# Robot vacuum with mop pad: product brief

**Who and why**
- For flats and small houses with hard floors, low rugs and pets. Owners want floors swept, vacuumed and damp-mopped in one run, unattended.

**Goals**
- Maps the home and cleans in planned rows, also in the dark; sees walls 7 m away.
- Sweeps dirt from along walls.
- Never drives down a stair; stops when lifted.
- The mop stops wetting when the robot is parked.
- Dust, water, cloth and brushes are serviced without tools, the battery with a screwdriver.

**Targets**
- Height: at most 110 mm, to pass under sofas
- Width: at most 380 mm over everything, bristles included
- Mass: at most 3.0 kg, dry
- Door sills: 16 mm
- Dust: at least 500 ml. Water: at least 300 ml
- Mopped width: at least 250 mm
- Suction, inlet shut: at least 3,500 Pa
- Cleaning speed: at least 0.25 m/s
- Power at full suction: 28 W
- Run time at normal suction: 2.2 hours

**Must fit**
- Our existing dock, entered nose first: two sprung contacts 79 mm apart, 41 mm in from where the robot's front rests, reaching from 8 to 14 mm above the floor. 19 V, 0.6 A. Its beacon is infrared at 38 kHz.
- Battery to IEC 62133-2.

**Environment**
- Indoors, 5 to 40 °C, with hair, fine dust and splashes from the mop.

**Business**
- 60,000 a year
- Factory cost: at most 85 euros, packed
- Processes and suppliers are open.

## Design

**What the brief loads on the machine**

With 2.7 kg of robot and 0.35 kg of water I have 30 N on the floor. The hard moments are a 16 mm sill, a stalled roller and a stair edge. I draw the nose for 18 mm, so that worn tyres or a soft rug don't use up the margin.

**A disc, with its wheels on the diameter**

A D-shaped body reaches further into corners, but can't turn on the spot beside a wall. I choose a disc 330 mm across with the drive wheels on its centre diameter, 219 mm apart. Two side brushes of 69 mm radius fetch dirt from the wall and pass 43 mm beyond the rim. Over their tips the robot is 344 mm wide.

Mapping to 7 m in the dark rules out a camera. I buy a laser scanner rated for 8 m. It has to look over the body, and this settles the height. The roller's housing reaches 41 mm, and 46 mm when it floats up; the deck's hump over it ends at 48 mm. The scanner's tray starts at 59 mm, its optics sit at 83 mm above a top face at 77 mm, and its cap ends at 96 mm.

**Where 500 ml of dust and 300 ml of water go**

Side by side in one drawer they don't fit. The rear bay holds about 620 ml with the filters, so 300 ml of water would leave 320 ml. I stack them: a flat tank below the deck, from 5 to 27.5 mm, and the bin above it. Both slide out at the rear, each on its own latch. The tank carries the mop pad, so the water has only a few millimetres to travel.

A plain drip feed would go on wetting a parked cloth. A small pump presses air into the tank instead, and water leaves through four duckbill valves. Only an air joint parts when the tank comes out.

**Air**

Air goes from the roller through a rubber bellows into the bin, through mesh and pleated filter, and over a flat duct to a fan beside the bin. A 48 mm impeller at 30,000 rpm has a tip speed of 75 m/s; at a pressure number of 0.6 that gives 0.6 × 1.2 × 75² ≈ 4,000 Pa. I buy this fan brushless, with its driver. The five motors for wheels, side brushes and roller turn at under 10,000 rpm, and there the cost target decides for brushed ones.

The roller head hangs on two trunnions 62.5 mm ahead of the roller and rests on the floor by its own weight. It can sink 1.1 mm and rise 4.9 mm at the roller. The roller needs 0.05 N·m. Through 8.0:1 at 90% efficiency that is 6.9 mN·m at the motor, which gives 8.0 (8 W at 9,500 rpm).

**Getting over the sill**

A 50 mm tyre meets the edge of a 16 mm sill 69° up from its lowest point, a 68 mm tyre 58° up. I take 68 mm. With fixed wheels, a caster on the sill and the cloth's rear edge on the floor would lift the wheels about 9 mm clear (16 × 160 / 273). So each wheel sits on an arm that drops 25 mm. A soft spring pulls with 7.9 N at 49.5 mm from the pivot, and the tyre is 50 mm from it, which leaves 7.8 N at the tyre with the wheel up.

If the nose carries a quarter of the weight, pushing it up its 32° ramp with friction of 0.2 takes about 7 N. At their peak of 0.4 N·m the wheels could push with 2 × 0.4 / 0.034 = 24 N. Grip is the limit: I estimate 5.2 N on each tyre over an 18 mm sill, which at a friction of 0.7 gives only 7 N. The caster's roller then meets the sill's edge 4.0 mm below its axle and 10.8 mm ahead of it. Mounting it takes 7.5 × 10.8 / 4.0 ≈ 20 N, which only a run-up can supply.

The drive has four spur stages, 55.8:1, in a flat arm 15.5 mm thick outboard of the tyre. At 85 rpm the robot does 0.30 m/s. The rated 0.15 N·m asks 3.3 mN·m of the motor at 81% efficiency; it gives 6.9 (4 W at 5,500 rpm). At the peak the last mesh carries 0.4 / 0.0108 = 37 N. On a face of 3.8 mm, module 0.8 and a form factor of 0.3 that is about 41 MPa. Acetal stands this for short peaks, but the output gear is PA6, which yields near 45 MPa when moist and lower when warm. Its life must be worked out before release, or the face widened. The 6 mm stainless axle ends in a 5 mm hexagon. There the peak torque gives a shear of about 17 MPa (400 / (0.188 × 5³)), and 15 N on the middle of the wheel adds about 4 MPa of bending.

Three gear pins and the pivot pin stand in both halves of the arm, and two mouldings never agree on four holes. In the outer half the last gear pin is therefore the dowel, the middle pin and the pivot have slots that point toward it, and the first pin has a clear hole.

Each side brush needs 0.03 N·m. Through 30.8:1 at 90% that is 1.1 mN·m, against 2.6 from its motor.

**Seeing edges, walls and the dock**

Cliff sensors look down at the nose and outside each wheel. The front one is 40 mm ahead of the caster's roller, which at 0.30 m/s leaves 0.13 s. A switch beside each wheel arm reports lifting. The bumper moves 3 mm and works two optical switches through sprung paddles; infrared pairs look through its dark window. One small infrared board serves in all six places. The charging pads lie on the nose's ramp, 78.8 mm apart.

**Making 60,000 a year**

At this volume nearly every rigid piece is an injection moulding. Covers, chassis and shells are ABS, mostly 2 mm thick. A full 2 mm disc weighs about 170 g, and there are four such layers; at 3 mm, even with their openings, they would use up most of my 300 g of reserve. Most gears, the caster, paddles and latches are acetal. Wheels, the output gears for wheels and roller, and the side gear cases are PA6. The tyre is TPU moulded over its wheel.

Most soft seals are die-cut from foam, felt or EPDM; the bellows is moulded. Pivot pins, caster stem and wheel axles are cold headed. The roller's core is sawn from extruded tube, since a moulded tube would need a slide or pin for each of its 120 holes; these are drilled on the tufting machine. Bin top, tank lid and mop carrier are welded by ultrasound, which leaves no screw in bin or tank.

**Wires, assembly, service**

Four cells in series, 14.8 V and 3,000 mAh, come as a bought pack with protection board. The main board lies flat over it with all plugs but the keys' round its edges, and each wheel's leads keep a slack loop at the pivot. The leads of keys and main switch both have four-way plugs and reach each other's header. Crossed, they would put 14.8 V on the keys' thin wires, so the keys' header has a pitch of 1.5 mm, and all others on the board 2 mm.

Wheel modules, side drives and roller head are built aside. With the chassis turned over they go in from below, and four screws hold the bottom cover. Upright, the chassis takes fan, duct, pump, main board and scanner while every plug is in reach. Six screws then fix the top shell; bumper, battery, roller, guard and brushes follow, and bin and tank slide in last. Guard and brushes unclip by hand, the cloth peels off its hook tape, and the battery is behind two screws. A wheel module comes out with its plug after two screws.

**Check against the brief**

- Height: met, 96 mm. Width: met, 344 mm over the bristles.
- Mass: met, 2.7 kg dry.
- Sill: missed from a standstill, for want of grip; with a run-up to be tested. The bumper clears 18.5 mm. When the wheels slip there, the controller backs off and returns at 0.30 m/s. If that fails, wheel springs and caster roller must change.
- Dust and water: met, about 570 and 350 ml. Mopped width: met, 295 mm.
- Suction: met by the fan's rating, 4,000 Pa at full speed on 14.8 V. What remains at the pack's lowest 12 V must be asked of its supplier; leakage is to be tested, and settles how far the fan may slow.
- Speed: met, 0.30 m/s.
- Power: missed when every drive runs at its rated torque, since fan 15 W, scanner 2 W and 10 W at the shafts make 27 W before motor losses and boards. On hard floors it is to be tested. The controller reads the pack's current and holds the draw to 28 W by slowing the roller and, as far as 3,500 Pa remain after leakage, the fan; the loss of pick-up is to be tested.
- Run time: to be tested. 44.4 Wh lasts 2.2 hours at an average of 20 W, with nothing over.
- Mapping: range met by rating, 8 m; planned rows and sweeping along walls are to be tested.
- Stairs and lifting: going forward, sensors are provided and their reaction is to be tested. Backing over a stair: missed, since no sensor looks down at the rear. The controller therefore reverses only along the track it has just driven, as the scanner measures it, and the manual tells the owner to keep the dock clear of stairs. That it holds to this track and stops at its end is to be tested. The miss stays open until cliff sensors are added at the rear.
- Mop when parked: the pump stops; dripping is to be tested.
- Low rugs: missed while mopping. The cloth drags over them damp, so a lift for it must be added.
- Dock: met in position, with the pads at about 11 mm. Beacon reception is to be tested. Its 19 V tops the full pack's 16.8 V; charging at 0.6 A is to be tested.
- Service: met, all by hand but the battery's two screws.
- Battery standard: the pack's supplier must certify it.
- Environment: not shown; hair, dust and splashes are to be tried at 5 and 40 °C.
- Cost: not costed; it must be worked out, packed, against the 85 euros before release. Brushed motors, one latch design for bin and tank, and one infrared board in six places serve it.

Weak spots still open:
- With the head right down and the bin back on its latch, the bellows may leave a gap of 0.2 mm at its lower edge; it must grow taller by more than that.
- The arm's grease joint has only 0.03 mm of play a side and relies on its thin lip giving; the groove must be widened.
- There is no emergency button, only the main switch and the sensors; the buyer has yet to say whether that suffices.

design.py (build123d, millimetres) builds the pieces and their assembly, and ends with product, the parts list, where each made piece names the folder of its shop programs. Its other words: bodies: what moves as one, the first standing still; joins: how the copies of a body hold; joints: a tree, each at 0 in the pose drawn; stops: copies that meet at the end of a range; couples: gears, screws, belts and cables; followers: pushed along until they touch; rolls: how it runs on the floor; springs: their two ends; cables: drawn only; order: each copy with the way it comes from, and how far; show: about six seconds of the product at work; along: threaded on before the wire is fixed; bends: pressed aside as the other moves; limbs: a latch, tab or flap that bends as part of its piece; yearly: how many are made in a year; spec: the ratings, loads, sizes and flows of such a product; drives: what moves each axis. Part 1 of 5:

FILE: design.py
"""The nose points to -y; R is the +x side, L the -x side."""
import functools
import math

from build123d import *


# ---------------------------------------------------------------- moulding and screws
WALL = 2
LIGHT = 1.8  # wall of the bin, the head and lids
THIN = 1.6  # wall of gear cases, and ribs
DRAFT, LAND = 0.5, 2.8  # a bore that fits is parallel for LAND, and drafted from there
PLAY = 0.3  # between mouldings that pass each other
SEAM = 0.15  # each side of a cover's joint
KNURLED, TIGHT, PIN_TIGHT = 0.08, 0.05, 0.03  # fits: a knurl in acetal; a knurl in ABS or a bush that is shut in; a pin that is shut in
SLIP = 0.1  # of glued and welded seats
LEAD = 0.3  # chamfer at the mouth of a bore
FAR = 200  # beyond the robot
BIG, BIG_PILOT, BIG_CLEAR, BIG_HEAD, BIG_BOSS = 2.9, 2.3, 3.2, 6.2, 5.8  # tapping screw 2.9 and what it needs
SMALL, SMALL_PILOT, SMALL_CLEAR, SMALL_HEAD, SMALL_BOSS = 2.2, 1.7, 2.5, 4.8, 4.6  # tapping screw 2.2

# ---------------------------------------------------------------- loudspeaker and fan mounts, as sold
SPEAKER_D = 28  # outside diameter
SPEAKER_H = 5  # depth over all
SPEAKER_RIM = 2  # width of the gasket on the rim
SPEAKER_RIM_H = 0.6  # gasket thickness
SPEAKER_TRAY = 2.6  # basket depth, rim to floor
SPEAKER_FLOOR = 22  # diameter of the basket's floor
SPEAKER_CUP = 13.5  # magnet cup diameter
SPEAKER_VENT = 2.2  # vents in the floor
RUBBER_GROMMET_HOLE = 8  # hole in the panel
RUBBER_GROMMET_T = 1.5  # panel thickness
RUBBER_GROMMET_BORE = 5  # bore, for the spigot
RUBBER_GROMMET_OD = 12  # flange diameter
RUBBER_GROMMET_F = 1.8  # flange thickness, each side
RUBBER_GROMMET_H = 5.1  # height over all
RUBBER_GROMMET_SKIN = 0  # skin that closes the bore at the outer face, 0 if open

# ---------------------------------------------------------------- body
BUMPER_R, SHELL_R, COVER_R = 165, 161, 150.6
HEIGHT, TOP = 96, 77  # over the turret and over the panel
UNDER = 10  # floor clearance
FLAT_R, RAMP_R, RAMP_RISE = 138, 117, 3  # the underside slopes up outside FLAT_R, at the nose from RAMP_R
RIM_Z = 15  # underside at the rim
NOSE_Z, PROW_SHIFT, PROW_SLOPE = 19, 30, 32  # at the nose the rim rises higher, to ride onto a sill of 18
COVER_TOP = RIM_Z + WALL
STEP_FROM, STEP_TO = (137, 11), (159.7, 20.5)  # the step where the bumper's half ends
DECK, DECK_TOP = 28, 30
CHASSIS_R, SKIRT_Z, RIM_TOP = 155.5, 21.8, 40
CEILING = TOP - 2 * WALL  # under the top shell
SHELL_FRONT_R, PANEL_R = 158.3, 150
SHELL_WELLS, COVER_WELLS = [(61, -119), (144, 27.5)], [(66, -36), (123.5, 86)]  # screws into the top shell and into the chassis, on each side
TAIL_SCREW, TAIL_SEAT, BOSS_TOP = (85, 127.5), DECK + 3, DECK_TOP + 10  # hangs the rear of the deck on the top shell
WELL_D, WELL_SEAT, POST_D = 11.4, DECK - WALL, 8
LABEL_X, LABEL_Y, LABEL_DEPTH = 32, (-42.5, -12.5), 0.8
SPRUE_POST = (0, -27)  # props the deck

# ---------------------------------------------------------------- bumper
STRIP_R = 154
STRIP_Z, BUMPER_Z = 18.5, 21.5  # clear of a sill of 18
STRIP_SEAT = STRIP_Z + 1.7
BUMPER_END = [(155.2, 12), (163.8, 16.3)]
BUMPER_SCREW_R, BUMPER_SCREWS = 161.3, [8, 38, 63, 88]  # degrees from the nose, on each side
BUMPER_BOSS_TOP, BUMPER_TRAVEL, BUMPER_SWAY = 30, 3, 2.5  # rearward and to either side
LUG_X, LUG_Y, BLOCK_X, BLOCK_L = 142, (-0.3, 1.7), 155, 4  # the chassis's stop lug and the strip's blocks before and behind it
VEE_X, VEE_HALF, VEE_SLOPE = 157.2, 3.2, 40  # the rear block seats in a vee of the lug, which centres the bumper with 1 N against 0.3 N of friction
WINDOW_X, WINDOW_Z, WINDOW_LAP, WINDOW_R = 138, (43, 57), 2.5, BUMPER_R - WALL - 1.4
PADDLE_AT, PADDLE_Z, PADDLE_H, PADDLE_BEARING, PADDLE_TIP = (40, -138), 34.8, 9, 28, 2.5
PADDLE_SPRING_X, PADDLE_SEAT_Y, PADDLE_BACK_Y, PADDLE_SPRING_D, PADDLE_WIRE = 53, -125, -136.5, 5, 0.5
FLAG_X, GATE_Y, GATE_SCREW_Y = 70.5, -129, -121.5  # slotted optical switch

# ---------------------------------------------------------------- sensors
CLIFF_R, CLIFF_BEARINGS, CLIFF_L, CLIFF_W = 153.3, [0, 76.5, -76.5], 30, 10.6
CLIFF_EYE_X, CLIFF_EYE, CLIFF_RIM, CLIFF_STEP = 7, (9, 5), 1.6, 0.4
CLIFF_WALL, CLIFF_H, BAFFLE = 1.5, 5, 1.8  # a black wall stands between each sender and its receiver
CLIFF_FLOOR = SKIRT_Z + CLIFF_WALL
EYE_L, EYE_W, BOARD_T = 26, 7, 1.6  # infrared pair on its board
EYE_R, EYE_Z, EYE_BEARINGS = 143, 46.5, [0, 50, -50]  # proximity and wall sensing
DOCK_Z, DOCK_EYE_X, DOCK_W = EYE_Z + EYE_W, 5, 11  # two beacon receivers at the nose, one on each side of the baffle
SCANNER_AT, SCANNER_Z, SCANNER_TOP, SCANNER_R, ROTOR_R = (0, -20), 59, 70.5, 35, 29
SCANNER_EARS = [(33, -48), (26, 12)]
SCANNER_MOTOR, SCANNER_PLUG = (-52, -25), (-42, -46, 61.5)
TURRET_R, TURRET_LEG_R, TURRET_LEG_D, TURRET_LEGS = 38, 34.9, 5.4, 4
REEDS, MAGNETS = [(82.6, 85), (98, 106)], [(71.2, 85), (98, 112)]  # the bin's magnet lies along its reed, the tank's under one end

# ---------------------------------------------------------------- battery, pads, boards
HATCH_X, HATCH_Y, HATCH_R = 50, (-105.7, -54), 109.5
HATCH_SCREW, HATCH_BOSS_TOP, HATCH_TAB_X = (24.5, -99), 15, 28
SUNK = UNDER + 2.6  # seat of screws that lie flush with the underside
PACK, PACK_Y, PACK_Z = (70, 37, 37), -75.5, UNDER + WALL  # four 18650 cells, two by two
BAY_X, BAY_Y, BAY_TOP = (-36, 46), (-94.8, -56.2), 52
LEAD_X, LEAD_Z = 42.4, 44  # the pack's lead
PACK_PLUG, PACK_PLUG_Y = (6.6, 16, 12), -74  # lies loose just inside the hatch, and draws out 30 on its leads
WHEEL_PLUG, WHEEL_PLUG_AT = (14, 10, 6.6), (65, -47)  # comes out with the wheel module
SPEAKER_PLUG, SPEAKER_PLUG_AT, PLUG_HOLE = (14, 6, 4.6), (128, 46), 8.5  # the leads of speaker and pads pass the deck with their plugs on
CHANNEL_R, FORK_AT = 153.9, (146, -2)  # wires pass between wheel housing and shell, where a fork holds them
PAD_AT, PAD, PLINTH, PLINTH_BEVEL = (39.4, -124), (21, 16), (24, 18.5), 25
PAD_T, PAD_BEND, PAD_TAB, PAD_LEG = 0.4, 0.4, 6, 2.5
PLINTH_Z, PAD_TILT, PAD_HOLE = 11.2, 8, (30, -131)  # the pads lie along the ramp of the nose, so that a sill slides over them
BOARD_Z, BOARD_X, BOARD_TONGUE_X, BOARD_Y = 56.5, 78, 52, (-133, -113.5, -63)
BOARD_POSTS = [(56, -77), (22, -117)]
BOARD_TOP = BOARD_Z + BOARD_T
KEYS_AT, KEYS_SIZE, KEYS_TOP, KEYS_SCREW_X, KEY_PITCH, KEY_D, TACT_H = (0, -98), (34, 36), 67, 12.5, 16, 11, 4.3
KEY_PLAY = 0.5  # between a key's brim and the shell
SPEAKER_AT, SPEAKER_Z, GRILLE_R, GRILLE_HOLE = (128.5, 52.3), 15.6, 8, 2.6
ROCKER_BEARING, ROCKER_Z, ROCKER_CUT, ROCKER_NICHE, ROCKER_SUNK = 115, 62.5, (19.2, 13), (28, 24), 5.5  # the rocker stays inside the flank
PLUG_PITCH, PLUG_DEPTH, PLUG_H, PLUG_PROUD, RIBBON_X = 2, 9.6, 4.8, 1.5, -9  # JST PH, side entry
RIBBON_PITCH = 1.5  # JST ZH for the keys, so that their plug fits no header that carries 14.8 V
WAYS = {2: "Two", 3: "Three", 4: "Four", 5: "Five", 6: "Six", 7: "Seven", 8: "Eight"}
SOCKETS = {  # on the main board: pins, where its wires leave the edge, and their heading
    "right wheel": (8, (68, BOARD_Y[2]), 90), "left wheel": (8, (-68, BOARD_Y[2]), 90),
    "roller": (2, (54, BOARD_Y[2]), 90), "battery": (5, (LEAD_X, BOARD_Y[2]), 90),
    "scanner": (5, (-40.5, BOARD_Y[2]), 90), "fan": (4, (-53, BOARD_Y[2]), 90),
    "right brush": (2, (BOARD_X, -75.6), 0), "left brush": (2, (-BOARD_X, -75.6), 180), "rear": (7, (BOARD_X, -89.6), 0),
    "right sensors": (6, (BOARD_X, -105.6), 0), "left sensors": (6, (-BOARD_X, -105.6), 180), "nose sensors": (8, (0, BOARD_Y[0]), 270),
    "right bump": (3, (18, BOARD_Y[0]), 270), "left bump": (3, (-18, BOARD_Y[0]), 270),
    "right pad": (2, (PAD_HOLE[0], BOARD_Y[0]), 270), "left pad": (2, (-PAD_HOLE[0], BOARD_Y[0]), 270),
    "switch": (4, (43, BOARD_Y[0]), 270), "keys": (4, (RIBBON_X, -76), 90)}

# ---------------------------------------------------------------- caster
CASTER_Y, CASTER_WELL_R, CASTER_R, TRAIL = -122, 24.7, 23.3, 9
CASTER_D, CASTER_W, CASTER_AXLE, CASTER_AXLE_L, FORK_X = 23, 20, 3, 28, 18.3
CASTER_GROOVES, CASTER_GROOVE = 3, (3.2, 0.4)  # staggered in the two halves of the tread
CASTER_ROOF, CASTER_TOP, STEM_D, STEM_GROOVE, SOCKET_TOP = 24, 31, 5, 4, 40
AXLE_SLOT = CASTER_AXLE + 0.02
SNAP_X, SNAP_Z, SNAP_T, SNAP_BARB, SNAP_ROOM = (12.6, 14.2), (8.5, 16), 1.5, 0.5, 1  # a springy finger ahead of each end of the axle
SNAP_CREST = CASTER_D / 2 - math.sqrt(SNAP_BARB * (AXLE_SLOT - SNAP_BARB))

# ---------------------------------------------------------------- side brushes
BRUSH_AT, BRUSH_R, BRUSH_ARMS, BRUSH_TURN, HUB_R, SLEEVE_R, SLEEVE_W = (103, -93.5), 69, 3, -4, 11.5, 22, 6
BOSS_AT, BOSS_AXES, BOSS_BEARING, BOSS_Z, LOBE_R = (99.3, -85.8), (27.8, 22.3), 48, 7.6, 16.5
HUB_Z, ARM_Z, TUFT_D, TUFT_DEPTH = (1.2, 7), 4.5, 2.5, 8
TUFT_Z, TUFT_DIP = 4, 7  # a tuft leaves its sleeve aimed at the floor, which bends its tip up by 3
KEY_SIDE, PRONG_SLOT, PRONG_ROOT, LEDGE_Z, BARB, BARB_W = 4.6, 1.8, 11, 19, 0.55, 2.6  # the hub's square stem snaps into its spindle
SIDE_MODULE, SIDE_TEETH, SIDE_SHIFT = 0.5, (10, 70, 10, 44), 0.42  # 30.8 : 1
SIDE_PIN_X = -SIDE_MODULE * sum(SIDE_TEETH[2:]) / 2
SIDE_MOTOR_X = SIDE_PIN_X - SIDE_MODULE * sum(SIDE_TEETH[:2]) / 2
SIDE_EAR, SIDE_EAR_Z, SIDE_Z, SIDE_LID_Z, SNOUT_Z, SPINDLE_D = (-20, 22.5), 22, 17.3, DECK - WALL, 9.3, 8.4
SIDE_LOW, SIDE_HIGH, SIDE_PIN_Z = (19.2, 22.6), (23, 25.7), 15.5  # the two planes of gears and the foot of their pin
SIDE_MOTOR_D, SIDE_MOTOR_L, FACE_SCREW = 32, 19.5, 8.5

# ---------------------------------------------------------------- drive wheels; pairs are (y, z)
TYRE_D, TYRE_X, TREAD_BLOCKS, TREAD_DEPTH, TREAD_W = 68, (99.2, 120.1), 24, 2.2, 5  # the inboard face leaves room for the toe-in that the pivot's play allows
RIM_D = 60
WHEEL_MID = sum(TYRE_X) / 2
WHEEL_SLOT, ARM_SLOT = (97.9, 121, -35.7, 36.4), (118.2, 137.5, -48.4, 18.8)  # the tyre swings back as it drops
LID_X, LID_Y, LID_CORNER = 73.5, (-68.4, -22.8), 9  # wheel cover
LID_SCREWS, LID_SMALL_SCREW = [(93.5, -63.4), (80.3, -29.6)], (135.8, -60.3)
ARM_X, ARM_SPLIT, ARM_END_R = (121, 136.5), 129, 14
AXLE, PIVOT, PIVOT_D, DROP = (0, TYRE_D / 2), (-50, 21), 4, 28  # the arm swings DROP degrees: 25 mm
LUGS_X, WEB_Y, WEB_TOP = [(94, 97.5), (114.5, 118)], (-56.6, -36.3), 26.5  # two webs on the wheel cover carry the pivot
FAST_MODULE, FAST_TEETH, SLOW_MODULE, SLOW_TEETH, SHIFT = 0.6, (12, 35), 0.8, (12, 27), 0.33  # 55.8 : 1
TRAIN_RISE = [-8, 5, 35, 76]  # slope of each mesh from the axle forward
ARM_WALL, ARM_DRAFT = 1.9, 1
GEAR_PLANES, FAST_FACE, SLOW_FACE, GEAR_PIN = [123, 125.6, 128.2, 130.8], 2.3, 3.8, 2
PINS_X, GEAR_PIN_L, NOSE_RECESS = [119.8, 122.2, 123.4], 12, 1.5  # the gear pins are shut in blind holes
PIVOT_LAND = 2  # parallel end of the pivot's seat in the inner half
PIN_ROOM = 0.4  # in the slots and the clear hole of the outer half, for the scatter between the two mouldings
ARM_SCREWS, ARM_SEAT = [(-7, 19.5), (-40.5, 22.5), (-24, 53)], 132
HOOK, ANCHOR, EYELET, EYELET_R, EYELET_T = (-34, 68.3), (33.2, 55), 2.4, 2.9, 2.4  # eyelets of the spring on arm and housing
SPRING_X, SPRING_D, WHEEL_WIRE = ARM_SPLIT - EYELET_T / 2, 7.5, 0.6  # at the tyre 7.8 N with the wheel up, 5.2 N on a sill of 18, 2.4 N right down
BUSH, BUSH_X, COLLAR_X, HEX_X = (6, 10, 12), 115, 114, 106  # the steel axle runs in one long bush, which reaches into the wheel
AXLE_D, AXLE_HEX, AXLE_HEAD, AXLE_HEAD_X, AXLE_THREAD, AXLE_TAP = BUSH[0] - 0.03, 5, 8, (133.2, 134.4), 2.5, 5.5
AXLE_SHOULDER = COLLAR_X - SEAM  # the wheel is screwed against it
WHEEL_MOTOR_D, WHEEL_MOTOR_L = 24.4, 30.8
HOOD_Z, HOOD_WALL, HOOD_R, HOOD_X, HOOD_BAY_Y = 17.5, 1.7, 36.4, (85.4, 97.5, 133.5, 137.6), -16  # inside sizes
HOOD_ARM_Y = 17
HOOD_LEDGE_X, HOOD_LEDGE_Y = 139.5, (35, 37.4)  # bears under the deck beside the shell's post, and with the two screws carries the wheel's load
LIFT_AT, LIFT_PITCH, LIFT_T, LIFT_PLUNGER_X = (104.3, -39.2, 29), 13, 5.3, 2.8  # sealed long-stroke switch, between its holes
LIFT_FREE, LIFT_PRESSED = 7.2, 5.8  # plunger's tip from the holes; it switches at 6.4 and bottoms at 5.1
FINGER_D, STOP_D = 4, 7  # the arm's finger works the switch in the last 7 degrees, and its thick root is the lower stop

# ---------------------------------------------------------------- roller head
GUARD_X, GUARD_Y, GUARD_Z, MOUTH_X, MOUTH_Y = (-83, 95.4), (-7, 48.6), 3, (-77, 78.5), (0, 31.3)
MID, ROLLER, ROLLER_R, CORE_D, BLADE_HALF, TWIST, ROWS, APEX = 1, (16.5, 19), 19, 18, 72, 75, 3, -27
RIM_X, ROLLER_RIM_D = (-76, 77.8), 27
CORE_BORE, CORE_HOLE, ROW_TUFTS, BLADE_STUDS, HEX = 12, 2.5, 16, 4, 6  # tufts and studs in each half of a row
IDLE_X, IDLE_R, IDLE_CAP, IDLE_CAP_X = -93.7, 10.75, 12, (-87, -76.5)
STRIP_Y, STRIP_TOP, STRIP_SCREWS, STRIP_SCREW_Y = 35, 6.5, [-67, -23, 23, 67], 42.3
CATCH_X, CATCH_NOTCH, CATCH_W, CATCH_Y, CATCH_Z = 44.5, 26.5, 18, 44.3, 12
CHAMBER_R, HEAD_END, HEAD_PIVOT, HEAD_ARM_X, TRUNNION_D, FLOAT = 20.3, 79, (-46, 19), 46, 5, 4.5
SINK = 1  # degrees that the head can drop below the floor's level: its weight bends blades, bristles and lip by 1
SADDLE_X, REST_Y, HEAD_ARM_H = (48, 53), -14, 8
THROAT_X, THROAT_Y, THROAT_FACE, BIN_FACE = 29.5, (27, 47), 27, 35  # faces at 45 degrees, from the roller's axis
BELLOWS_SQUEEZE, BELLOWS_FLARE = 1.7, 6
BELLOWS_H = BIN_FACE - THROAT_FACE + BELLOWS_SQUEEZE
PORT_X, PORT_L = 25, 17  # suction port in both faces
HEAD_OPENING = (-93.9, 96, -8, 50)  # in the deck
HUMP_X, HUMP_Y = 36, 21
HUMP_Z = ROLLER[1] + CHAMBER_R + LIGHT + (ROLLER[0] - HEAD_PIVOT[0]) * math.sin(math.radians(FLOAT))
FIRST_MODULE, FIRST_TEETH, LAST_MODULE, LAST_TEETH, BOX_HEADINGS = 0.7, (12, 50), 0.8, (14, 27), (96, 117)  # 8 : 1
BOX_X, BOX_PLANES, BOX_SCREWS, BOX_SEAT, BOX_PIN = (81, 93.5), (84.4, 88.2, 88.5, 91.6), [(-7.2, 19), (42, 19), (23, 57)], 83, 3
BOX_PIN_X = HEAD_END + 1.2  # foot of the cluster's pin
BEARING = (8, 16, 5)  # 688
ROLLER_MOTOR_D, ROLLER_MOTOR_L, ROLLER_MOTOR_SCREW = 27.7, 37.8, 8  # size 385

# ---------------------------------------------------------------- bin, fan, tank, mop
BACK_R = SHELL_R - 0.4  # rear faces of bin and tank
BIN_X, BIN_Y, BIN_Z, BIN_FOOT_Y = 76.5, 27, (DECK_TOP + PLAY, 70.9), 52  # 570 ml for dust and 50 ml of filters
LIP_SEAT_X, LIP_SEAT_Y = 36, 54  # across the bellows the bin's sloping face runs on down, as a seat for its lip
WEDGE_Y, WEDGE = 108, 5  # ahead of WEDGE_Y the bin's left side tapers, and meets the duct's seal only in the last 11 of its way in
GRIP_X, GRIP_Y, GRIP_LIP = 21, 142, 46.5  # two fingers hook behind a lip under the latch
BIN_WALL_X, HINGE, HINGE_R, HINGE_PIN = 77.5, (136, 69.3), 3.4, 3
BIN_GUIDES_Y = [58, 92, 126]
TAIL_X, TAIL_T, TAIL_DROP, TAIL_L = 40, 2.4, 9, 15  # at 90 degrees the lid's tails meet two posts, and its back bears on the bin top
LID_SEAL, LID_SEAL_Y = (130, 3, 2.4), HINGE[0] + 5.3  # squeezed to 1.6
CLASP_Z, CLASP_W, CLASP_T, CLASP_PROUD, CLASP_BARB, CLASP_RETURN = 61, 8, 1.1, 1.3, 1.05, 55  # the lid's hook and the rib that it catches under
CLASP_CREST, CLASP_TIP = CLASP_Z - (CLASP_BARB + 0.1) / math.tan(math.radians(CLASP_RETURN)), CLASP_Z - 3.2
FILTER_Y, FILTER_X, MESH_T, FILTER_FRAME = (56, 128), (-64.5, -55.5), 2, 3
GASKET_T, FILTER_GAP, FILTER_COVER_T = 3, 1.95, 2.5  # foam gaskets are squeezed to 2
FILTER_TOP = BIN_Z[1] - FILTER_COVER_T
DUCT_X, DUCT_Y, DUCT_Z, DUCT_END_Y, DUCT_FLANGE = (-125, -75.3), (53, 101), (59.8, 71.4), 88, 1.3  # before it is turned by WEDGE about the fan
FAN_AT, FAN_R, FAN_Z, FAN_INLET, FAN_EARS, FAN_EAR_Z = (-108, 70), 27, (43, 57.4), 28, [(-137, 50), (-109, 104)], 44
IMPELLER_D, FAN_RPM = 48, 30000  # 75 m/s at the tips: 4000 Pa with the inlet shut, at a pressure number of 0.6
SPIGOT_TOP = FAN_EAR_Z + RUBBER_GROMMET_T + RUBBER_GROMMET_F - 0.3  # of the fan's mounts
VENT_AT, VENT_W, VENT_Z, VENT_PITCH, VENT_H, VENTS = (-93.5, 131), 26, 41, 4.4, 2.4, 5
TANK_X, TANK_Y, TANK_Z, RAIL_X = 111, 52.3, (5, 25.7), 114.5  # 350 ml of water
TANK_MAGNET_Z = TANK_Z[1] + LIGHT - 3.1
FILLER_AT, FILLER_D, DRIPS, DRIP_D, STUDS, STUD_D = (-70, 100), 12, [(25, 72), (75, 72)], 4, [(95, 64), (45, 135)], 4
AIR_X, AIR_Y, AIR_Z, PUMP_Z, PUMP_Y, PUMP_D, CRADLE_Y, CRADLE_W = 102, 44.5, 19, 43, 60, 13, (72, 86), 19
LATCH_X, LATCH_Y, LATCH_H, LATCH_TRAVEL, TOOTH_X, TOOTH_Y, TOOTH_H, THUMB_X = 11, (150.8, 157), 11, 2.2, 6, (153.5, 156.5), 3.9, 8
LATCH_SPRING_L, LATCH_SPRING_TOP, LATCH_SPRING_D, LATCH_WIRE = 12, 3.7, 4, 0.5
OVERTRAVEL = 0.6  # a tooth springs into its slot so far before bin or tank is home
GRIP_TOP = BIN_Z[1] - LATCH_SPRING_TOP - LATCH_SPRING_L - LIGHT
DIRECTOR_W, DIRECTOR_H = 0.6, 0.4  # the ridge that melts in an ultrasonic weld
CLOTH_Y, CLOTH_CORNER, CLOTH_T, BINDING = 49.3, 12, 3, 4.5
PILE_SQUEEZE = 0.6  # the floor presses the cloth by so much
BACKING_INSET = 2.6
TAPES, TAPE = [(-100, 88), (100, 88), (0, 61), (0, 146)], (50, 10, 0.8)


# ---------------------------------------------------------------- places
def polar(r, degrees, centre=(0, 0)):
    return centre[0] + r * math.cos(math.radians(degrees)), centre[1] + r * math.sin(math.radians(degrees))


def swung(point, degrees, centre):
    u, v = point[0] - centre[0], point[1] - centre[1]
    return polar(math.hypot(u, v), math.degrees(math.atan2(v, u)) + degrees, centre)


def on_rim(bearing, r, z=0):
    """A place so many degrees from the nose, with its -y pointing outward."""
    return Rot(0, 0, bearing) * Pos(0, -r, z)


def both(*points):
    return [(side * x, y) for x, y in points for side in (1, -1)]


def lean(height):
    return height * math.tan(math.radians(DRAFT))


def spread(module, teeth):
    return module * sum(teeth) / 2


def slope_plane(distance):
    """The plane at 45 degrees behind and above the roller's axis, on which head and bin meet."""
    return Plane((MID, *polar(distance, 45, ROLLER)), x_dir=(1, 0, 0), z_dir=(0, 1, 1))


def pad_place(side):
    """The face of a charging pad's plinth."""
    return Pos(side * PAD_AT[0], PAD_AT[1], PLINTH_Z) * Rot(-PAD_TILT, 0, 0)


ROCKER_AT = on_rim(ROCKER_BEARING, SHELL_R - ROCKER_SUNK, ROCKER_Z) * Rot(90, 0, 0)
TUFT_PLANE = Plane(Pos(SLEEVE_R, 0, TUFT_Z) * Rot(0, TUFT_DIP, 0) * Location(Plane.YZ))  # the mouth of a tuft's hole
DUCT_AT = Pos(*FAN_AT) * Rot(0, 0, WEDGE) * Pos(-FAN_AT[0], -FAN_AT[1])
SPRING_SLOPE = math.degrees(math.atan2(HOOK[1] - ANCHOR[1], HOOK[0] - ANCHOR[0]))
SPRING_ENDS = polar(EYELET / 2, SPRING_SLOPE, ANCHOR), polar(-EYELET / 2, SPRING_SLOPE, HOOK)  # where its hooks bear
SPRING_L = round(math.dist(*SPRING_ENDS), 1)
SHAFTS = [AXLE]  # axle, three gear pins, motor
for rise, mesh in zip(TRAIN_RISE, [spread(SLOW_MODULE, SLOW_TEETH)] + 3 * [spread(FAST_MODULE, FAST_TEETH)]):
    SHAFTS.append(polar(mesh, 180 - rise, SHAFTS[-1]))
WHEEL_MOTOR, WHEEL_MOTOR_TURN = SHAFTS[-1], 90 - TRAIN_RISE[-1]
ARM_NOSE_R = WHEEL_MOTOR_D / 2 + PLAY
ARM_MID = sum(ARM_X) / 2
HOOD_FRONT = WHEEL_MOTOR[0] - ARM_NOSE_R - lean(WHEEL_MOTOR[1] - HOOD_Z)  # the arm's upper stop
FINGER_DOWN = (LIFT_AT[1] - LIFT_PRESSED - FINGER_D / 2, LIFT_AT[2] + LIFT_T / 2)
FINGER = swung(FINGER_DOWN, DROP, PIVOT)
LIFT_PEG, LIFT_SCREW = ((LIFT_AT[0] + way * LIFT_PITCH / 2, LIFT_AT[1]) for way in (-1, 1))
BOX_PIN_AT = polar(spread(LAST_MODULE, LAST_TEETH), BOX_HEADINGS[0], ROLLER)
ROLLER_MOTOR = polar(spread(FIRST_MODULE, FIRST_TEETH), BOX_HEADINGS[1], BOX_PIN_AT)
STRIP_SCREW_AT = [(MID + x, STRIP_SCREW_Y) for x in STRIP_SCREWS]
CATCHES = [MID - CATCH_X, MID + CATCH_X]
BUMPER_SCREW_AT = both(*(polar(BUMPER_SCREW_R, bearing - 90) for bearing in BUMPER_SCREWS))
SIDE_SCREW_AT = both(*((BRUSH_AT[0] + SIDE_EAR[0], BRUSH_AT[1] + way * SIDE_EAR[1]) for way in (1, -1)))
TURRET_LEG_AT = [polar(TURRET_LEG_R, 45 + k * 360 / TURRET_LEGS, SCANNER_AT) for k in range(TURRET_LEGS)]
KEY_AT = [(KEYS_AT[0], KEYS_AT[1] + way * KEY_PITCH / 2) for way in (-1, 1)]
KEYS_SCREW_AT = both((KEYS_SCREW_X, KEYS_AT[1]))


# ---------------------------------------------------------------- sketches
def rect(x0, x1, y0, y1, r=0):
    with BuildSketch() as sketch:
        with Locations(((x0 + x1) / 2, (y0 + y1) / 2)):
            RectangleRounded(abs(x1 - x0), abs(y1 - y0), r) if r else Rectangle(abs(x1 - x0), abs(y1 - y0))
    return sketch.sketch


def tiles(width, height, r, *centres):
    with BuildSketch() as sketch:
        with Locations(*(centres or [(0, 0)])):
            RectangleRounded(width, height, r) if r else Rectangle(width, height)
    return sketch.sketch


def discs(d, *centres):
    with BuildSketch() as sketch:
        with Locations(*(centres or [(0, 0)])):
            Circle(d / 2)
    return sketch.sketch


def rings(outer, inner, *centres):
    return discs(outer, *centres) - discs(inner, *centres)


def oblong(length, width, centre, toward):
    """A slot that points at another place."""
    with BuildSketch() as sketch:
        with Locations(centre):
            SlotOverall(length, width, rotation=math.degrees(math.atan2(toward[1] - centre[1], toward[0] - centre[0])))
    return sketch.sketch


def hexagon(across_flats):
    with BuildSketch() as sketch:
        RegularPolygon(across_flats / 2, 6, major_radius=False)
    return sketch.sketch


def outline(*points, r=0):
    with BuildSketch() as sketch:
        with BuildLine():
            Polyline(*points, close=True)
        make_face()
        if r:
            fillet(sketch.vertices(), r)
    return sketch.sketch


def rounded(shape, r):
    with BuildSketch() as sketch:
        add(shape)
        fillet(sketch.vertices(), r)
    return sketch.sketch


def hull(*circles, inset=0):
    """A band drawn tight round circles (x, y, r), given anticlockwise."""
    circles = [(x, y, r - inset) for x, y, r in circles]
    pairs = list(zip(circles, circles[1:] + circles[:1]))
    normals = [math.degrees(math.atan2(b[1] - a[1], b[0] - a[0]) - math.acos((a[2] - b[2]) / math.dist(a[:2], b[:2]))) for a, b in pairs]
    with BuildSketch() as sketch:
        with BuildLine():
            for k, (a, b) in enumerate(pairs):
                CenterArc(a[:2], a[2], normals[k - 1], (normals[k] - normals[k - 1]) % 360)
                Line(polar(a[2], normals[k], a), polar(b[2], normals[k], b))
        make_face()
    return sketch.sketch


def twin(shape):
    """The sketch and its mirror image on the other side."""
    with BuildSketch() as sketch:
        add(shape)
        mirror(about=Plane.YZ)
    return sketch.sketch


def ahead_of(a, b):
    """All that lies ahead of a line through a and b, and of its mirror image."""
    y = a[1] + (b[1] - a[1]) * (FAR - a[0]) / (b[0] - a[0])
    inner = a[1] + (b[1] - a[1]) * (100 - a[0]) / (b[0] - a[0])
    return outline((-FAR, -FAR), (FAR, -FAR), (FAR, y), (100, inner), (-100, inner), (-FAR, y))


def gear(module, teeth, shift):
    """Involute teeth of 20 degrees with 0.15 module of backlash in the pair; a tooth points to +x."""
    pitch, angle = module * teeth / 2, math.radians(20)
    base, tip, root = pitch * math.cos(angle), pitch + module * (1 + shift), pitch - module * (1.25 - shift)
    thick = module * (math.pi / 2 + 2 * shift * math.tan(angle) - 0.075)

    def flank(r):
        pressure = math.acos(min(1, base / r))
        return math.degrees(thick / (2 * pitch) + math.tan(angle) - angle - math.tan(pressure) + pressure)

    foot, step = (base if base > root + 0.05 else root), 360 / teeth
    radii = [foot, (foot + tip) / 2, tip]
    with BuildSketch() as sketch:
        with BuildLine():
            for middle in (k * step for k in range(teeth)):
                for way in (-1, 1):
                    ThreePointArc(*(polar(r, middle + way * flank(r)) for r in radii))
                    if foot > root:
                        Line(*(polar(r, middle + way * flank(foot)) for r in (root, foot)))
                Line(polar(tip, middle - flank(tip)), polar(tip, middle + flank(tip)))
                Line(polar(root, middle + flank(foot)), polar(root, middle + step - flank(foot)))
        make_face()
    return sketch.sketch


# ---------------------------------------------------------------- features
def prism(sketch, z0, z1, draft=DRAFT, plane=Plane.XY):
    """The sketch extruded from z0 to z1; the draft narrows it toward z1."""
    start = plane.offset(z0)
    neutral = Plane(start.origin, plane.x_dir, plane.z_dir * math.copysign(1, z1 - z0))
    solids = []
    for face in sketch.faces():
        solid = Solid.extrude(start * face, plane.z_dir * (z1 - z0))
        sides = [f for f in solid.faces() if abs(f.normal_at().dot(plane.z_dir)) < 0.5]
        solids.append(solid.draft(sides, neutral, draft) if draft else solid)
    return Part(Compound(solids).wrapped)


def pad(sketch, z0, z1, draft=DRAFT, plane=Plane.XY):
    add(prism(sketch, z0, z1, draft, plane))


def pocket(sketch, z0, z1, draft=DRAFT, plane=Plane.XY):
    add(prism(sketch, z0, z1, draft, plane), mode=Mode.SUBTRACT)


def holes(d, centres, z0, z1, plane=Plane.XY):
    pocket(discs(d, *centres), z0, z1, 0, plane)


def lead_in(d, centres, mouth, way):
    """Chamfers the mouths of bores that run from there up (1) or down (-1)."""
    pocket(discs(d + 2 * LEAD, *centres), mouth, mouth + way * (LEAD + 0.1), 45)


def seats(d, centres, mouth, end, parallel=LAND, draft=2 * DRAFT):
    """Bores of exact size at their far end, which open toward the mouth."""
    land = end + math.copysign(parallel, mouth - end)
    holes(d, centres, land, end)
    pocket(discs(d, *centres), land, mouth, -draft)


def bosses(d, pilot, centres, z0, z1, deep=None):
    """Screw bosses that stand on z0, with the pilot hole from their free end."""
    pad(discs(d + 2 * lean(abs(z1 - z0)), *centres), z0, z1)
    pocket(discs(pilot, *centres), z1, z0 if deep is None else z1 - math.copysign(deep, z1 - z0))


def director(plan, face, way, within=None):
    """The ridge of an ultrasonic weld as moulded on that face, and beside it the groove that takes the melt; plan gives the seam's middle line, moved in by so much."""
    def band(middle, height):
        outer, inner = (lofted(Pos(0, 0, face) * plan(middle + side * DIRECTOR_W / 2), Pos(0, 0, face + height) * plan(middle + side * DIRECTOR_W / 6)) for side in (-1, 1))
        return (outer - inner) & within if within else outer - inner

    add(band(-DIRECTOR_W / 2 - 0.05, way * DIRECTOR_H))
    add(band(DIRECTOR_W / 2 + 0.05, -way * DIRECTOR_H), mode=Mode.SUBTRACT)


def turned(*points, arc=360):
    """The outline (r, z) revolved about z."""
    with BuildPart() as part:
        with BuildSketch(Plane.XZ):
            add(outline(*points))
        revolve(axis=Axis.Z, revolution_arc=arc)
    return part.part


def lofted(*sections, ruled=True):
    with BuildPart() as part:
        loft([section.face() for section in sections], ruled=ruled)
    return part.part


def mirrored(piece, plane):
    with BuildPart() as part:
        add(piece)
        mirror(about=plane, mode=Mode.REPLACE)
    return part.part


def below_slope(distance):
    """All on the roller's side of the plane at 45 degrees."""
    return prism(tiles(2 * FAR, FAR, 0), 0, -FAR / 2, 0, slope_plane(distance))


def port(distance):
    """The suction port in a face at 45 degrees, seen from above."""
    return tiles(2 * PORT_X, PORT_L * math.sqrt(0.5), 2, (MID, polar(distance, 45, ROLLER)[0]))


# ================================================================ underside
def prow(lift):
    """All that lies under the steeper cone at the nose, which fades out toward the side brushes."""
    rim, run = COVER_R + PROW_SHIFT, 1 / math.tan(math.radians(PROW_SLOPE))
    foot, head = rim - (NOSE_Z + lift) * run, rim + (DECK - NOSE_Z - lift) * run
    return turned((foot, 0), (head, 0), (head, DECK)).moved(Location((0, PROW_SHIFT, 0)))


@functools.cache
def belly(lift):
    """The solid above the underside, its faces moved in by lift; a lifted one runs out past the rim."""
    z, more, top = UNDER + lift, 3 * lift, COVER_TOP + 4 * lift

    def dish(rim, top):
        return turned((0, z), (FLAT_R, z), (rim + more, z + (RIM_Z - UNDER) * (rim + more - FLAT_R) / (rim - FLAT_R)), (rim + more, top), (0, top))

    def oval(shrink, toward_hub, height):
        with BuildSketch(Plane.XY.offset(height)) as sketch:
            with Locations([tuple(b + toward_hub * (h - b) for b, h in zip(BOSS_AT, BRUSH_AT))]):
                Ellipse(*(axis - s for axis, s in zip(BOSS_AXES, shrink)), rotation=BOSS_BEARING)
        return sketch.sketch

    nose = turned((RAMP_R, z), (RAMP_R, 0), (COVER_R, 0), (COVER_R, z + RAMP_RISE * (COVER_R - RAMP_R) / (FLAT_R - RAMP_R)), arc=2 * BOSS_BEARING)
    ahead = prism(ahead_of(*((x, y + lift) for x, y in (STEP_FROM, STEP_TO))), 0, DECK, 0)
    foot = oval((lift, lift), 0, z - 0.7)
    dome = lofted(foot, oval((lift + 6.5, lift + 4), 0.4, z - 1.8), oval((lift + 15.3, lift + 10.3), 1, BOSS_Z + lift), ruled=False)
    boss = dome + lofted(foot, oval((lift - 0.2, lift - 0.2), 0, top))
    with BuildPart() as solid:
        add(dish(COVER_R, top + NOSE_Z - RIM_Z + 1))
        add(nose.rotate(Axis.Z, -90 - BOSS_BEARING), mode=Mode.SUBTRACT)
        add(prow(lift), mode=Mode.SUBTRACT)
        add(dish(SHELL_R, top) - ahead - prism(discs(2 * FLAT_R - 10), 0, DECK, 0))
        add([boss, boss.mirror(Plane.YZ)])
    return solid.part


@functools.cache
def skin():
    return belly(0) - belly(WALL)


def stand(sketch, z1, draft=DRAFT):
    """A rib or boss that rises from the inner face of the underside."""
    add(prism(sketch, UNDER, z1, draft) & (belly(WALL / 2) + prism(tiles(2 * FAR, 2 * FAR, 0), COVER_TOP, TOP, 0)))


def wheel_cover_outline(grow):
    x, (y0, y1) = LID_X - grow, (LID_Y[0] - grow, LID_Y[1] + grow)
    return rect(x, FAR, y0, y1, LID_CORNER + grow)


def wheel_slots():
    return rect(*WHEEL_SLOT, 2) + rect(*ARM_SLOT, 2)


def cliff_outlines(grow=0):
    return Sketch() + [on_rim(bearing, CLIFF_R) * tiles(CLIFF_L + 2 * grow, CLIFF_W + 2 * grow, 3 + grow) for bearing in CLIFF_BEARINGS]


def hatch_outline(grow):
    x, y0, y1 = HATCH_X + grow, HATCH_Y[0] - grow, HATCH_Y[1] + grow
    return rounded(rect(-x, x, y0, y1) & discs(2 * (HATCH_R + grow)), 3)


def pad_slots():
    reach = PAD[0] / 2 + PAD_BEND
    return tiles(1.2, PAD_TAB + 1.2, 0, *both((PAD_AT[0] - reach, PAD_AT[1]), (PAD_AT[0] + reach, PAD_AT[1])))


def make_bottom_cover():
    wells, gap = both(*SHELL_WELLS, *COVER_WELLS), 2 * PLAY
    with BuildPart() as cover:
        add(skin())
        add(prism(discs(2 * LOBE_R, *both(BRUSH_AT)) - discs(2 * COVER_R - 0.6), RIM_Z + 0.2, COVER_TOP - 0.2, 0) - belly(WALL))  # the rim swells round each side brush
        stand(discs(WELL_D + 2 * THIN + 1, *wells), DECK, 5)  # deep screw wells
        pocket(discs(WELL_D, *wells), UNDER, WELL_SEAT, 5)
        holes(BIG_CLEAR, wells, WELL_SEAT, DECK)
        for plane in (Plane(pad_place(side)) for side in (1, -1)):  # bevelled plinths of the charging pads
            add(prism(tiles(*PLINTH, 3), 0, WALL, PLINTH_BEVEL - 90, plane) - belly(WALL / 2))
            pocket(tiles(*PLINTH, 3), WALL, 2 * WALL, -45, plane)
        pocket(pad_slots(), UNDER - 1, COVER_TOP, 0)
        pocket(rect(-LABEL_X, LABEL_X, *LABEL_Y, 2.5), UNDER, UNDER + LABEL_DEPTH, 10)
        pad(rect(-LABEL_X - 1.5, LABEL_X + 1.5, LABEL_Y[0] - 1.5, LABEL_Y[1] + 1.5, 4), UNDER + WALL, UNDER + WALL + LABEL_DEPTH, 10)
        pad(discs(4.8, SPRUE_POST), UNDER + WALL, DECK)
        # saddles and lower stops of the floating head
        pad(twin(rect(*SADDLE_X, HEAD_PIVOT[0] - 4.5, HEAD_PIVOT[0] + 4.5) - rect(SADDLE_X[0] + 3, FAR, HEAD_PIVOT[0] - 2.7, HEAD_PIVOT[0] + 2.7)), UNDER + WALL, HEAD_PIVOT[1] - SEAM)
        holes(TRUNNION_D + PLAY, [HEAD_PIVOT], -FAR / 3, FAR / 3, Plane.YZ)
        pad(tiles(8, WALL, 0, *both((HEAD_ARM_X, REST_Y))), UNDER + WALL, HEAD_PIVOT[1] - HEAD_ARM_H / 2 - (REST_Y + WALL / 2 - HEAD_PIVOT[0]) * math.tan(math.radians(SINK)))
        # rails of the tank, the bar behind the head and the ribs beside it
        stand(twin(rect(TANK_X + 0.4, TANK_X + 0.6 + WALL, HEAD_OPENING[3], FAR)) & discs(2 * (SHELL_R - WALL - 0.5)), TANK_Z[1] - SEAM)
        pad(rect(-TANK_X - 1, TANK_X + 1, HEAD_OPENING[3], TANK_Y - PLAY), UNDER + WALL, UNDER + 4.2, 1)
        pad(twin(rect(GUARD_X[1] + gap, WHEEL_SLOT[0], LID_Y[1] + 3, TANK_Y - 1.4)), UNDER + WALL, HOOD_Z - PLAY, 1)
        pad(tiles(3, 4, 0, (AIR_X, AIR_Y + 4.6)), UNDER + WALL, AIR_Z - 2 - SEAM)  # backs the air elbow while its hose is pushed on
        # seat and grille of the speaker
        stand(rings(SPEAKER_D + 3, SPEAKER_D - 3, SPEAKER_AT), COVER_TOP, 1)
        pocket(discs(SPEAKER_D + PLAY, SPEAKER_AT), COVER_TOP, SPEAKER_Z, 0)
        holes(GRILLE_HOLE, [SPEAKER_AT] + [polar(GRILLE_R, 45 * k, SPEAKER_AT) for k in range(8)], UNDER - 1, COVER_TOP)
        # openings
        pocket(twin(wheel_cover_outline(SEAM) + wheel_slots()), 0, DECK, 0)
        pocket(hatch_outline(SEAM) + discs(2 * CASTER_WELL_R, (0, CASTER_Y)) + cliff_outlines(), 0, DECK, 0)
        pocket(rect(GUARD_X[0] - gap, GUARD_X[1] + gap, GUARD_Y[0] - gap, HEAD_OPENING[3], 2) + rect(IDLE_X - gap, 0, ROLLER[0] - IDLE_R - gap, ROLLER[0] + IDLE_R + gap, 4), 0, DECK, 0)
        pocket(rect(HEAD_END - 1, BOX_X[1] + 1, GUARD_Y[0] - gap - 1.2, GUARD_Y[0]), UNDER + WALL, UNDER + 1.1, 0)  # room for the roller's gear case as the head drops
        pocket(rect(-TANK_X - 0.25, TANK_X + 0.25, TANK_Y - PLAY, FAR), 0, DECK, 0)
        holes(13, both(BRUSH_AT), 0, DECK)
    return cover.part


@functools.cache
def make_wheel_cover_r():
    (front, back), inner, outer = WEB_Y, LUGS_X[0][0], LUGS_X[1][1]
    walls = rect(inner, outer, front, front + WALL) + rect(inner, outer, back - WALL, back)
    webs = Sketch() + [rect(*xs, *WEB_Y) for xs in LUGS_X]
    rails = [rect(inner, LID_SMALL_SCREW[0], HOOD_FRONT - WALL, HOOD_FRONT - 0.1), tiles(2.4, 5, 0, *((sum(xs) / 2, HOOD_FRONT + 1) for xs in LUGS_X)),
             *(hull((*LID_SCREWS[1], 1.1), (inner + 1.5, y, 1.1)) for y in (back - 1.2, back - 8))]
    with BuildPart() as cover:
        add(skin() & prism(wheel_cover_outline(-SEAM), 0, DECK, 0))
        for rail in rails:  # they tie the pivot to the three screws
            stand(rail, HOOD_Z)
        stand(discs(BIG_HEAD + 2.6, *LID_SCREWS), HOOD_Z)
        pocket(discs(BIG_HEAD, *LID_SCREWS), BOSS_Z, SUNK)
        pocket(discs(BIG_CLEAR, *LID_SCREWS), SUNK, HOOD_Z)
        pad(discs(SMALL_HEAD + 2.2, LID_SMALL_SCREW), HOOD_Z, RIM_Z - 0.5, 0)
        pocket(discs(SMALL_HEAD, LID_SMALL_SCREW), UNDER, HOOD_Z - 1.5)
        holes(SMALL_CLEAR, [LID_SMALL_SCREW], UNDER, HOOD_Z)
        # a box carries pivot, lower stop and lift switch
        pad(webs + walls, UNDER + WALL, WEB_TOP)
        pad(rect(LUGS_X[1][0] + 0.2, outer - 0.2, FINGER_DOWN[0] + STOP_D / 2 - 0.04, back - 0.2), WEB_TOP, FINGER_DOWN[1] + 3)
        pad(discs(BIG_BOSS - 0.4, LIFT_PEG, LIFT_SCREW), LIFT_AT[2], UNDER + WALL, -DRAFT)
        pocket(discs(BIG_PILOT, LIFT_SCREW), LIFT_AT[2], LIFT_AT[2] - 9)
        pad(discs(3.1, LIFT_PEG), LIFT_AT[2], LIFT_AT[2] + 3)
        holes(PIVOT_D + 0.2, [PIVOT], LID_X + 15, ARM_X[0], Plane.YZ)
        pocket(wheel_slots() + cliff_outlines(), 0, DECK, 0)
    return cover.part


def make_wheel_cover_l():
    return mirrored(make_wheel_cover_r(), Plane.YZ)


def make_battery_hatch():
    screws, inside = both(HATCH_SCREW), UNDER + WALL
    with BuildPart() as hatch:
        pad(hatch_outline(-SEAM) - discs(2 * CASTER_WELL_R, (0, CASTER_Y)), inside, UNDER, 5)
        pad(discs(BIG_HEAD + 3, *screws), inside, HATCH_BOSS_TOP)
        pocket(discs(BIG_HEAD, *screws), UNDER, SUNK)
        holes(BIG_CLEAR, screws, SUNK, HATCH_BOSS_TOP)
        pad(twin(rect(HATCH_TAB_X - 6, HATCH_TAB_X + 6, HATCH_Y[1] - 2.6, HATCH_Y[1] + 2, 0.8)), inside, inside + THIN, 5)  # rear tabs
    return hatch.part

def make_charging_pad(bent_over=True):
    """The back lies on z = 0; two tabs pass through the plinth and are bent over it."""
    x, top, r = PAD[0] / 2, WALL + PAD_T, PAD_BEND + PAD_T
    with BuildPart() as plate:
        pad(tiles(*PAD, 2.5), -PAD_T, 0, 0)
        with BuildSketch(Plane.XZ):
            add(rings(2 * r, 2 * PAD_BEND, (x, PAD_BEND)) & rect(x, x + r, -PAD_T, PAD_BEND))
            if bent_over:
                add(rect(x + PAD_BEND, x + r, PAD_BEND, top - r))
                add(rings(2 * r, 2 * PAD_BEND, (x, top - r)) & rect(x, x + r, top - r, top))
                add(rect(x - PAD_LEG, x, WALL, top))
            else:
                add(rect(x + PAD_BEND, x + r, PAD_BEND, top - r + math.pi / 2 * (PAD_BEND + PAD_T / 2) + PAD_LEG))
            mirror(about=Plane.YZ)
        extrude(amount=PAD_TAB / 2, both=True)
    return plate.part


def hood_plan(grow):
    bay, wheel, tail, arm = HOOD_X[0] - grow, HOOD_X[1] - grow, HOOD_X[2] + grow, HOOD_X[3] + grow
    front, back = HOOD_FRONT - grow, HOOD_R + grow
    return outline((bay, front), (arm, front), (arm, HOOD_ARM_Y + grow / 2), (tail, HOOD_ARM_Y + 4 + grow / 2), (tail, back),
                   (wheel, back), (wheel, HOOD_BAY_Y + grow), (bay, HOOD_BAY_Y + grow))


def chassis_rooms():
    """What is hollowed from below and reaches above the deck: battery bay, room for the head, recess of the caster's socket."""
    x0, x1, y0, y1 = HEAD_OPENING
    return [prism(rect(*BAY_X, *BAY_Y, 2), COVER_TOP - 1, BAY_TOP), prism(rect(x0, x1, y0, y1), DECK, HUMP_Z),
            prism(discs(11, (0, CASTER_Y)), DECK, CASTER_TOP)]


def vee_plan(half, back, forward=0):
    """A point that faces forward on the lug's rear face, with straight sides from its flanks back to y = back."""
    apex = LUG_Y[1] - forward
    flank = apex + half * math.tan(math.radians(VEE_SLOPE))
    return outline((VEE_X, apex), (VEE_X + half, flank), (VEE_X + half, back), (VEE_X - half, back), (VEE_X - half, flank))


def cliff_cells(inset=0):
    """The rooms of sender and receiver in a cliff sensor's pocket; this is the one at +x."""
    return rect(BAFFLE / 2 + inset, CLIFF_L / 2 - CLIFF_WALL - inset, CLIFF_WALL + inset - CLIFF_W / 2, CLIFF_W / 2 - CLIFF_WALL - inset, 1.5 - inset)
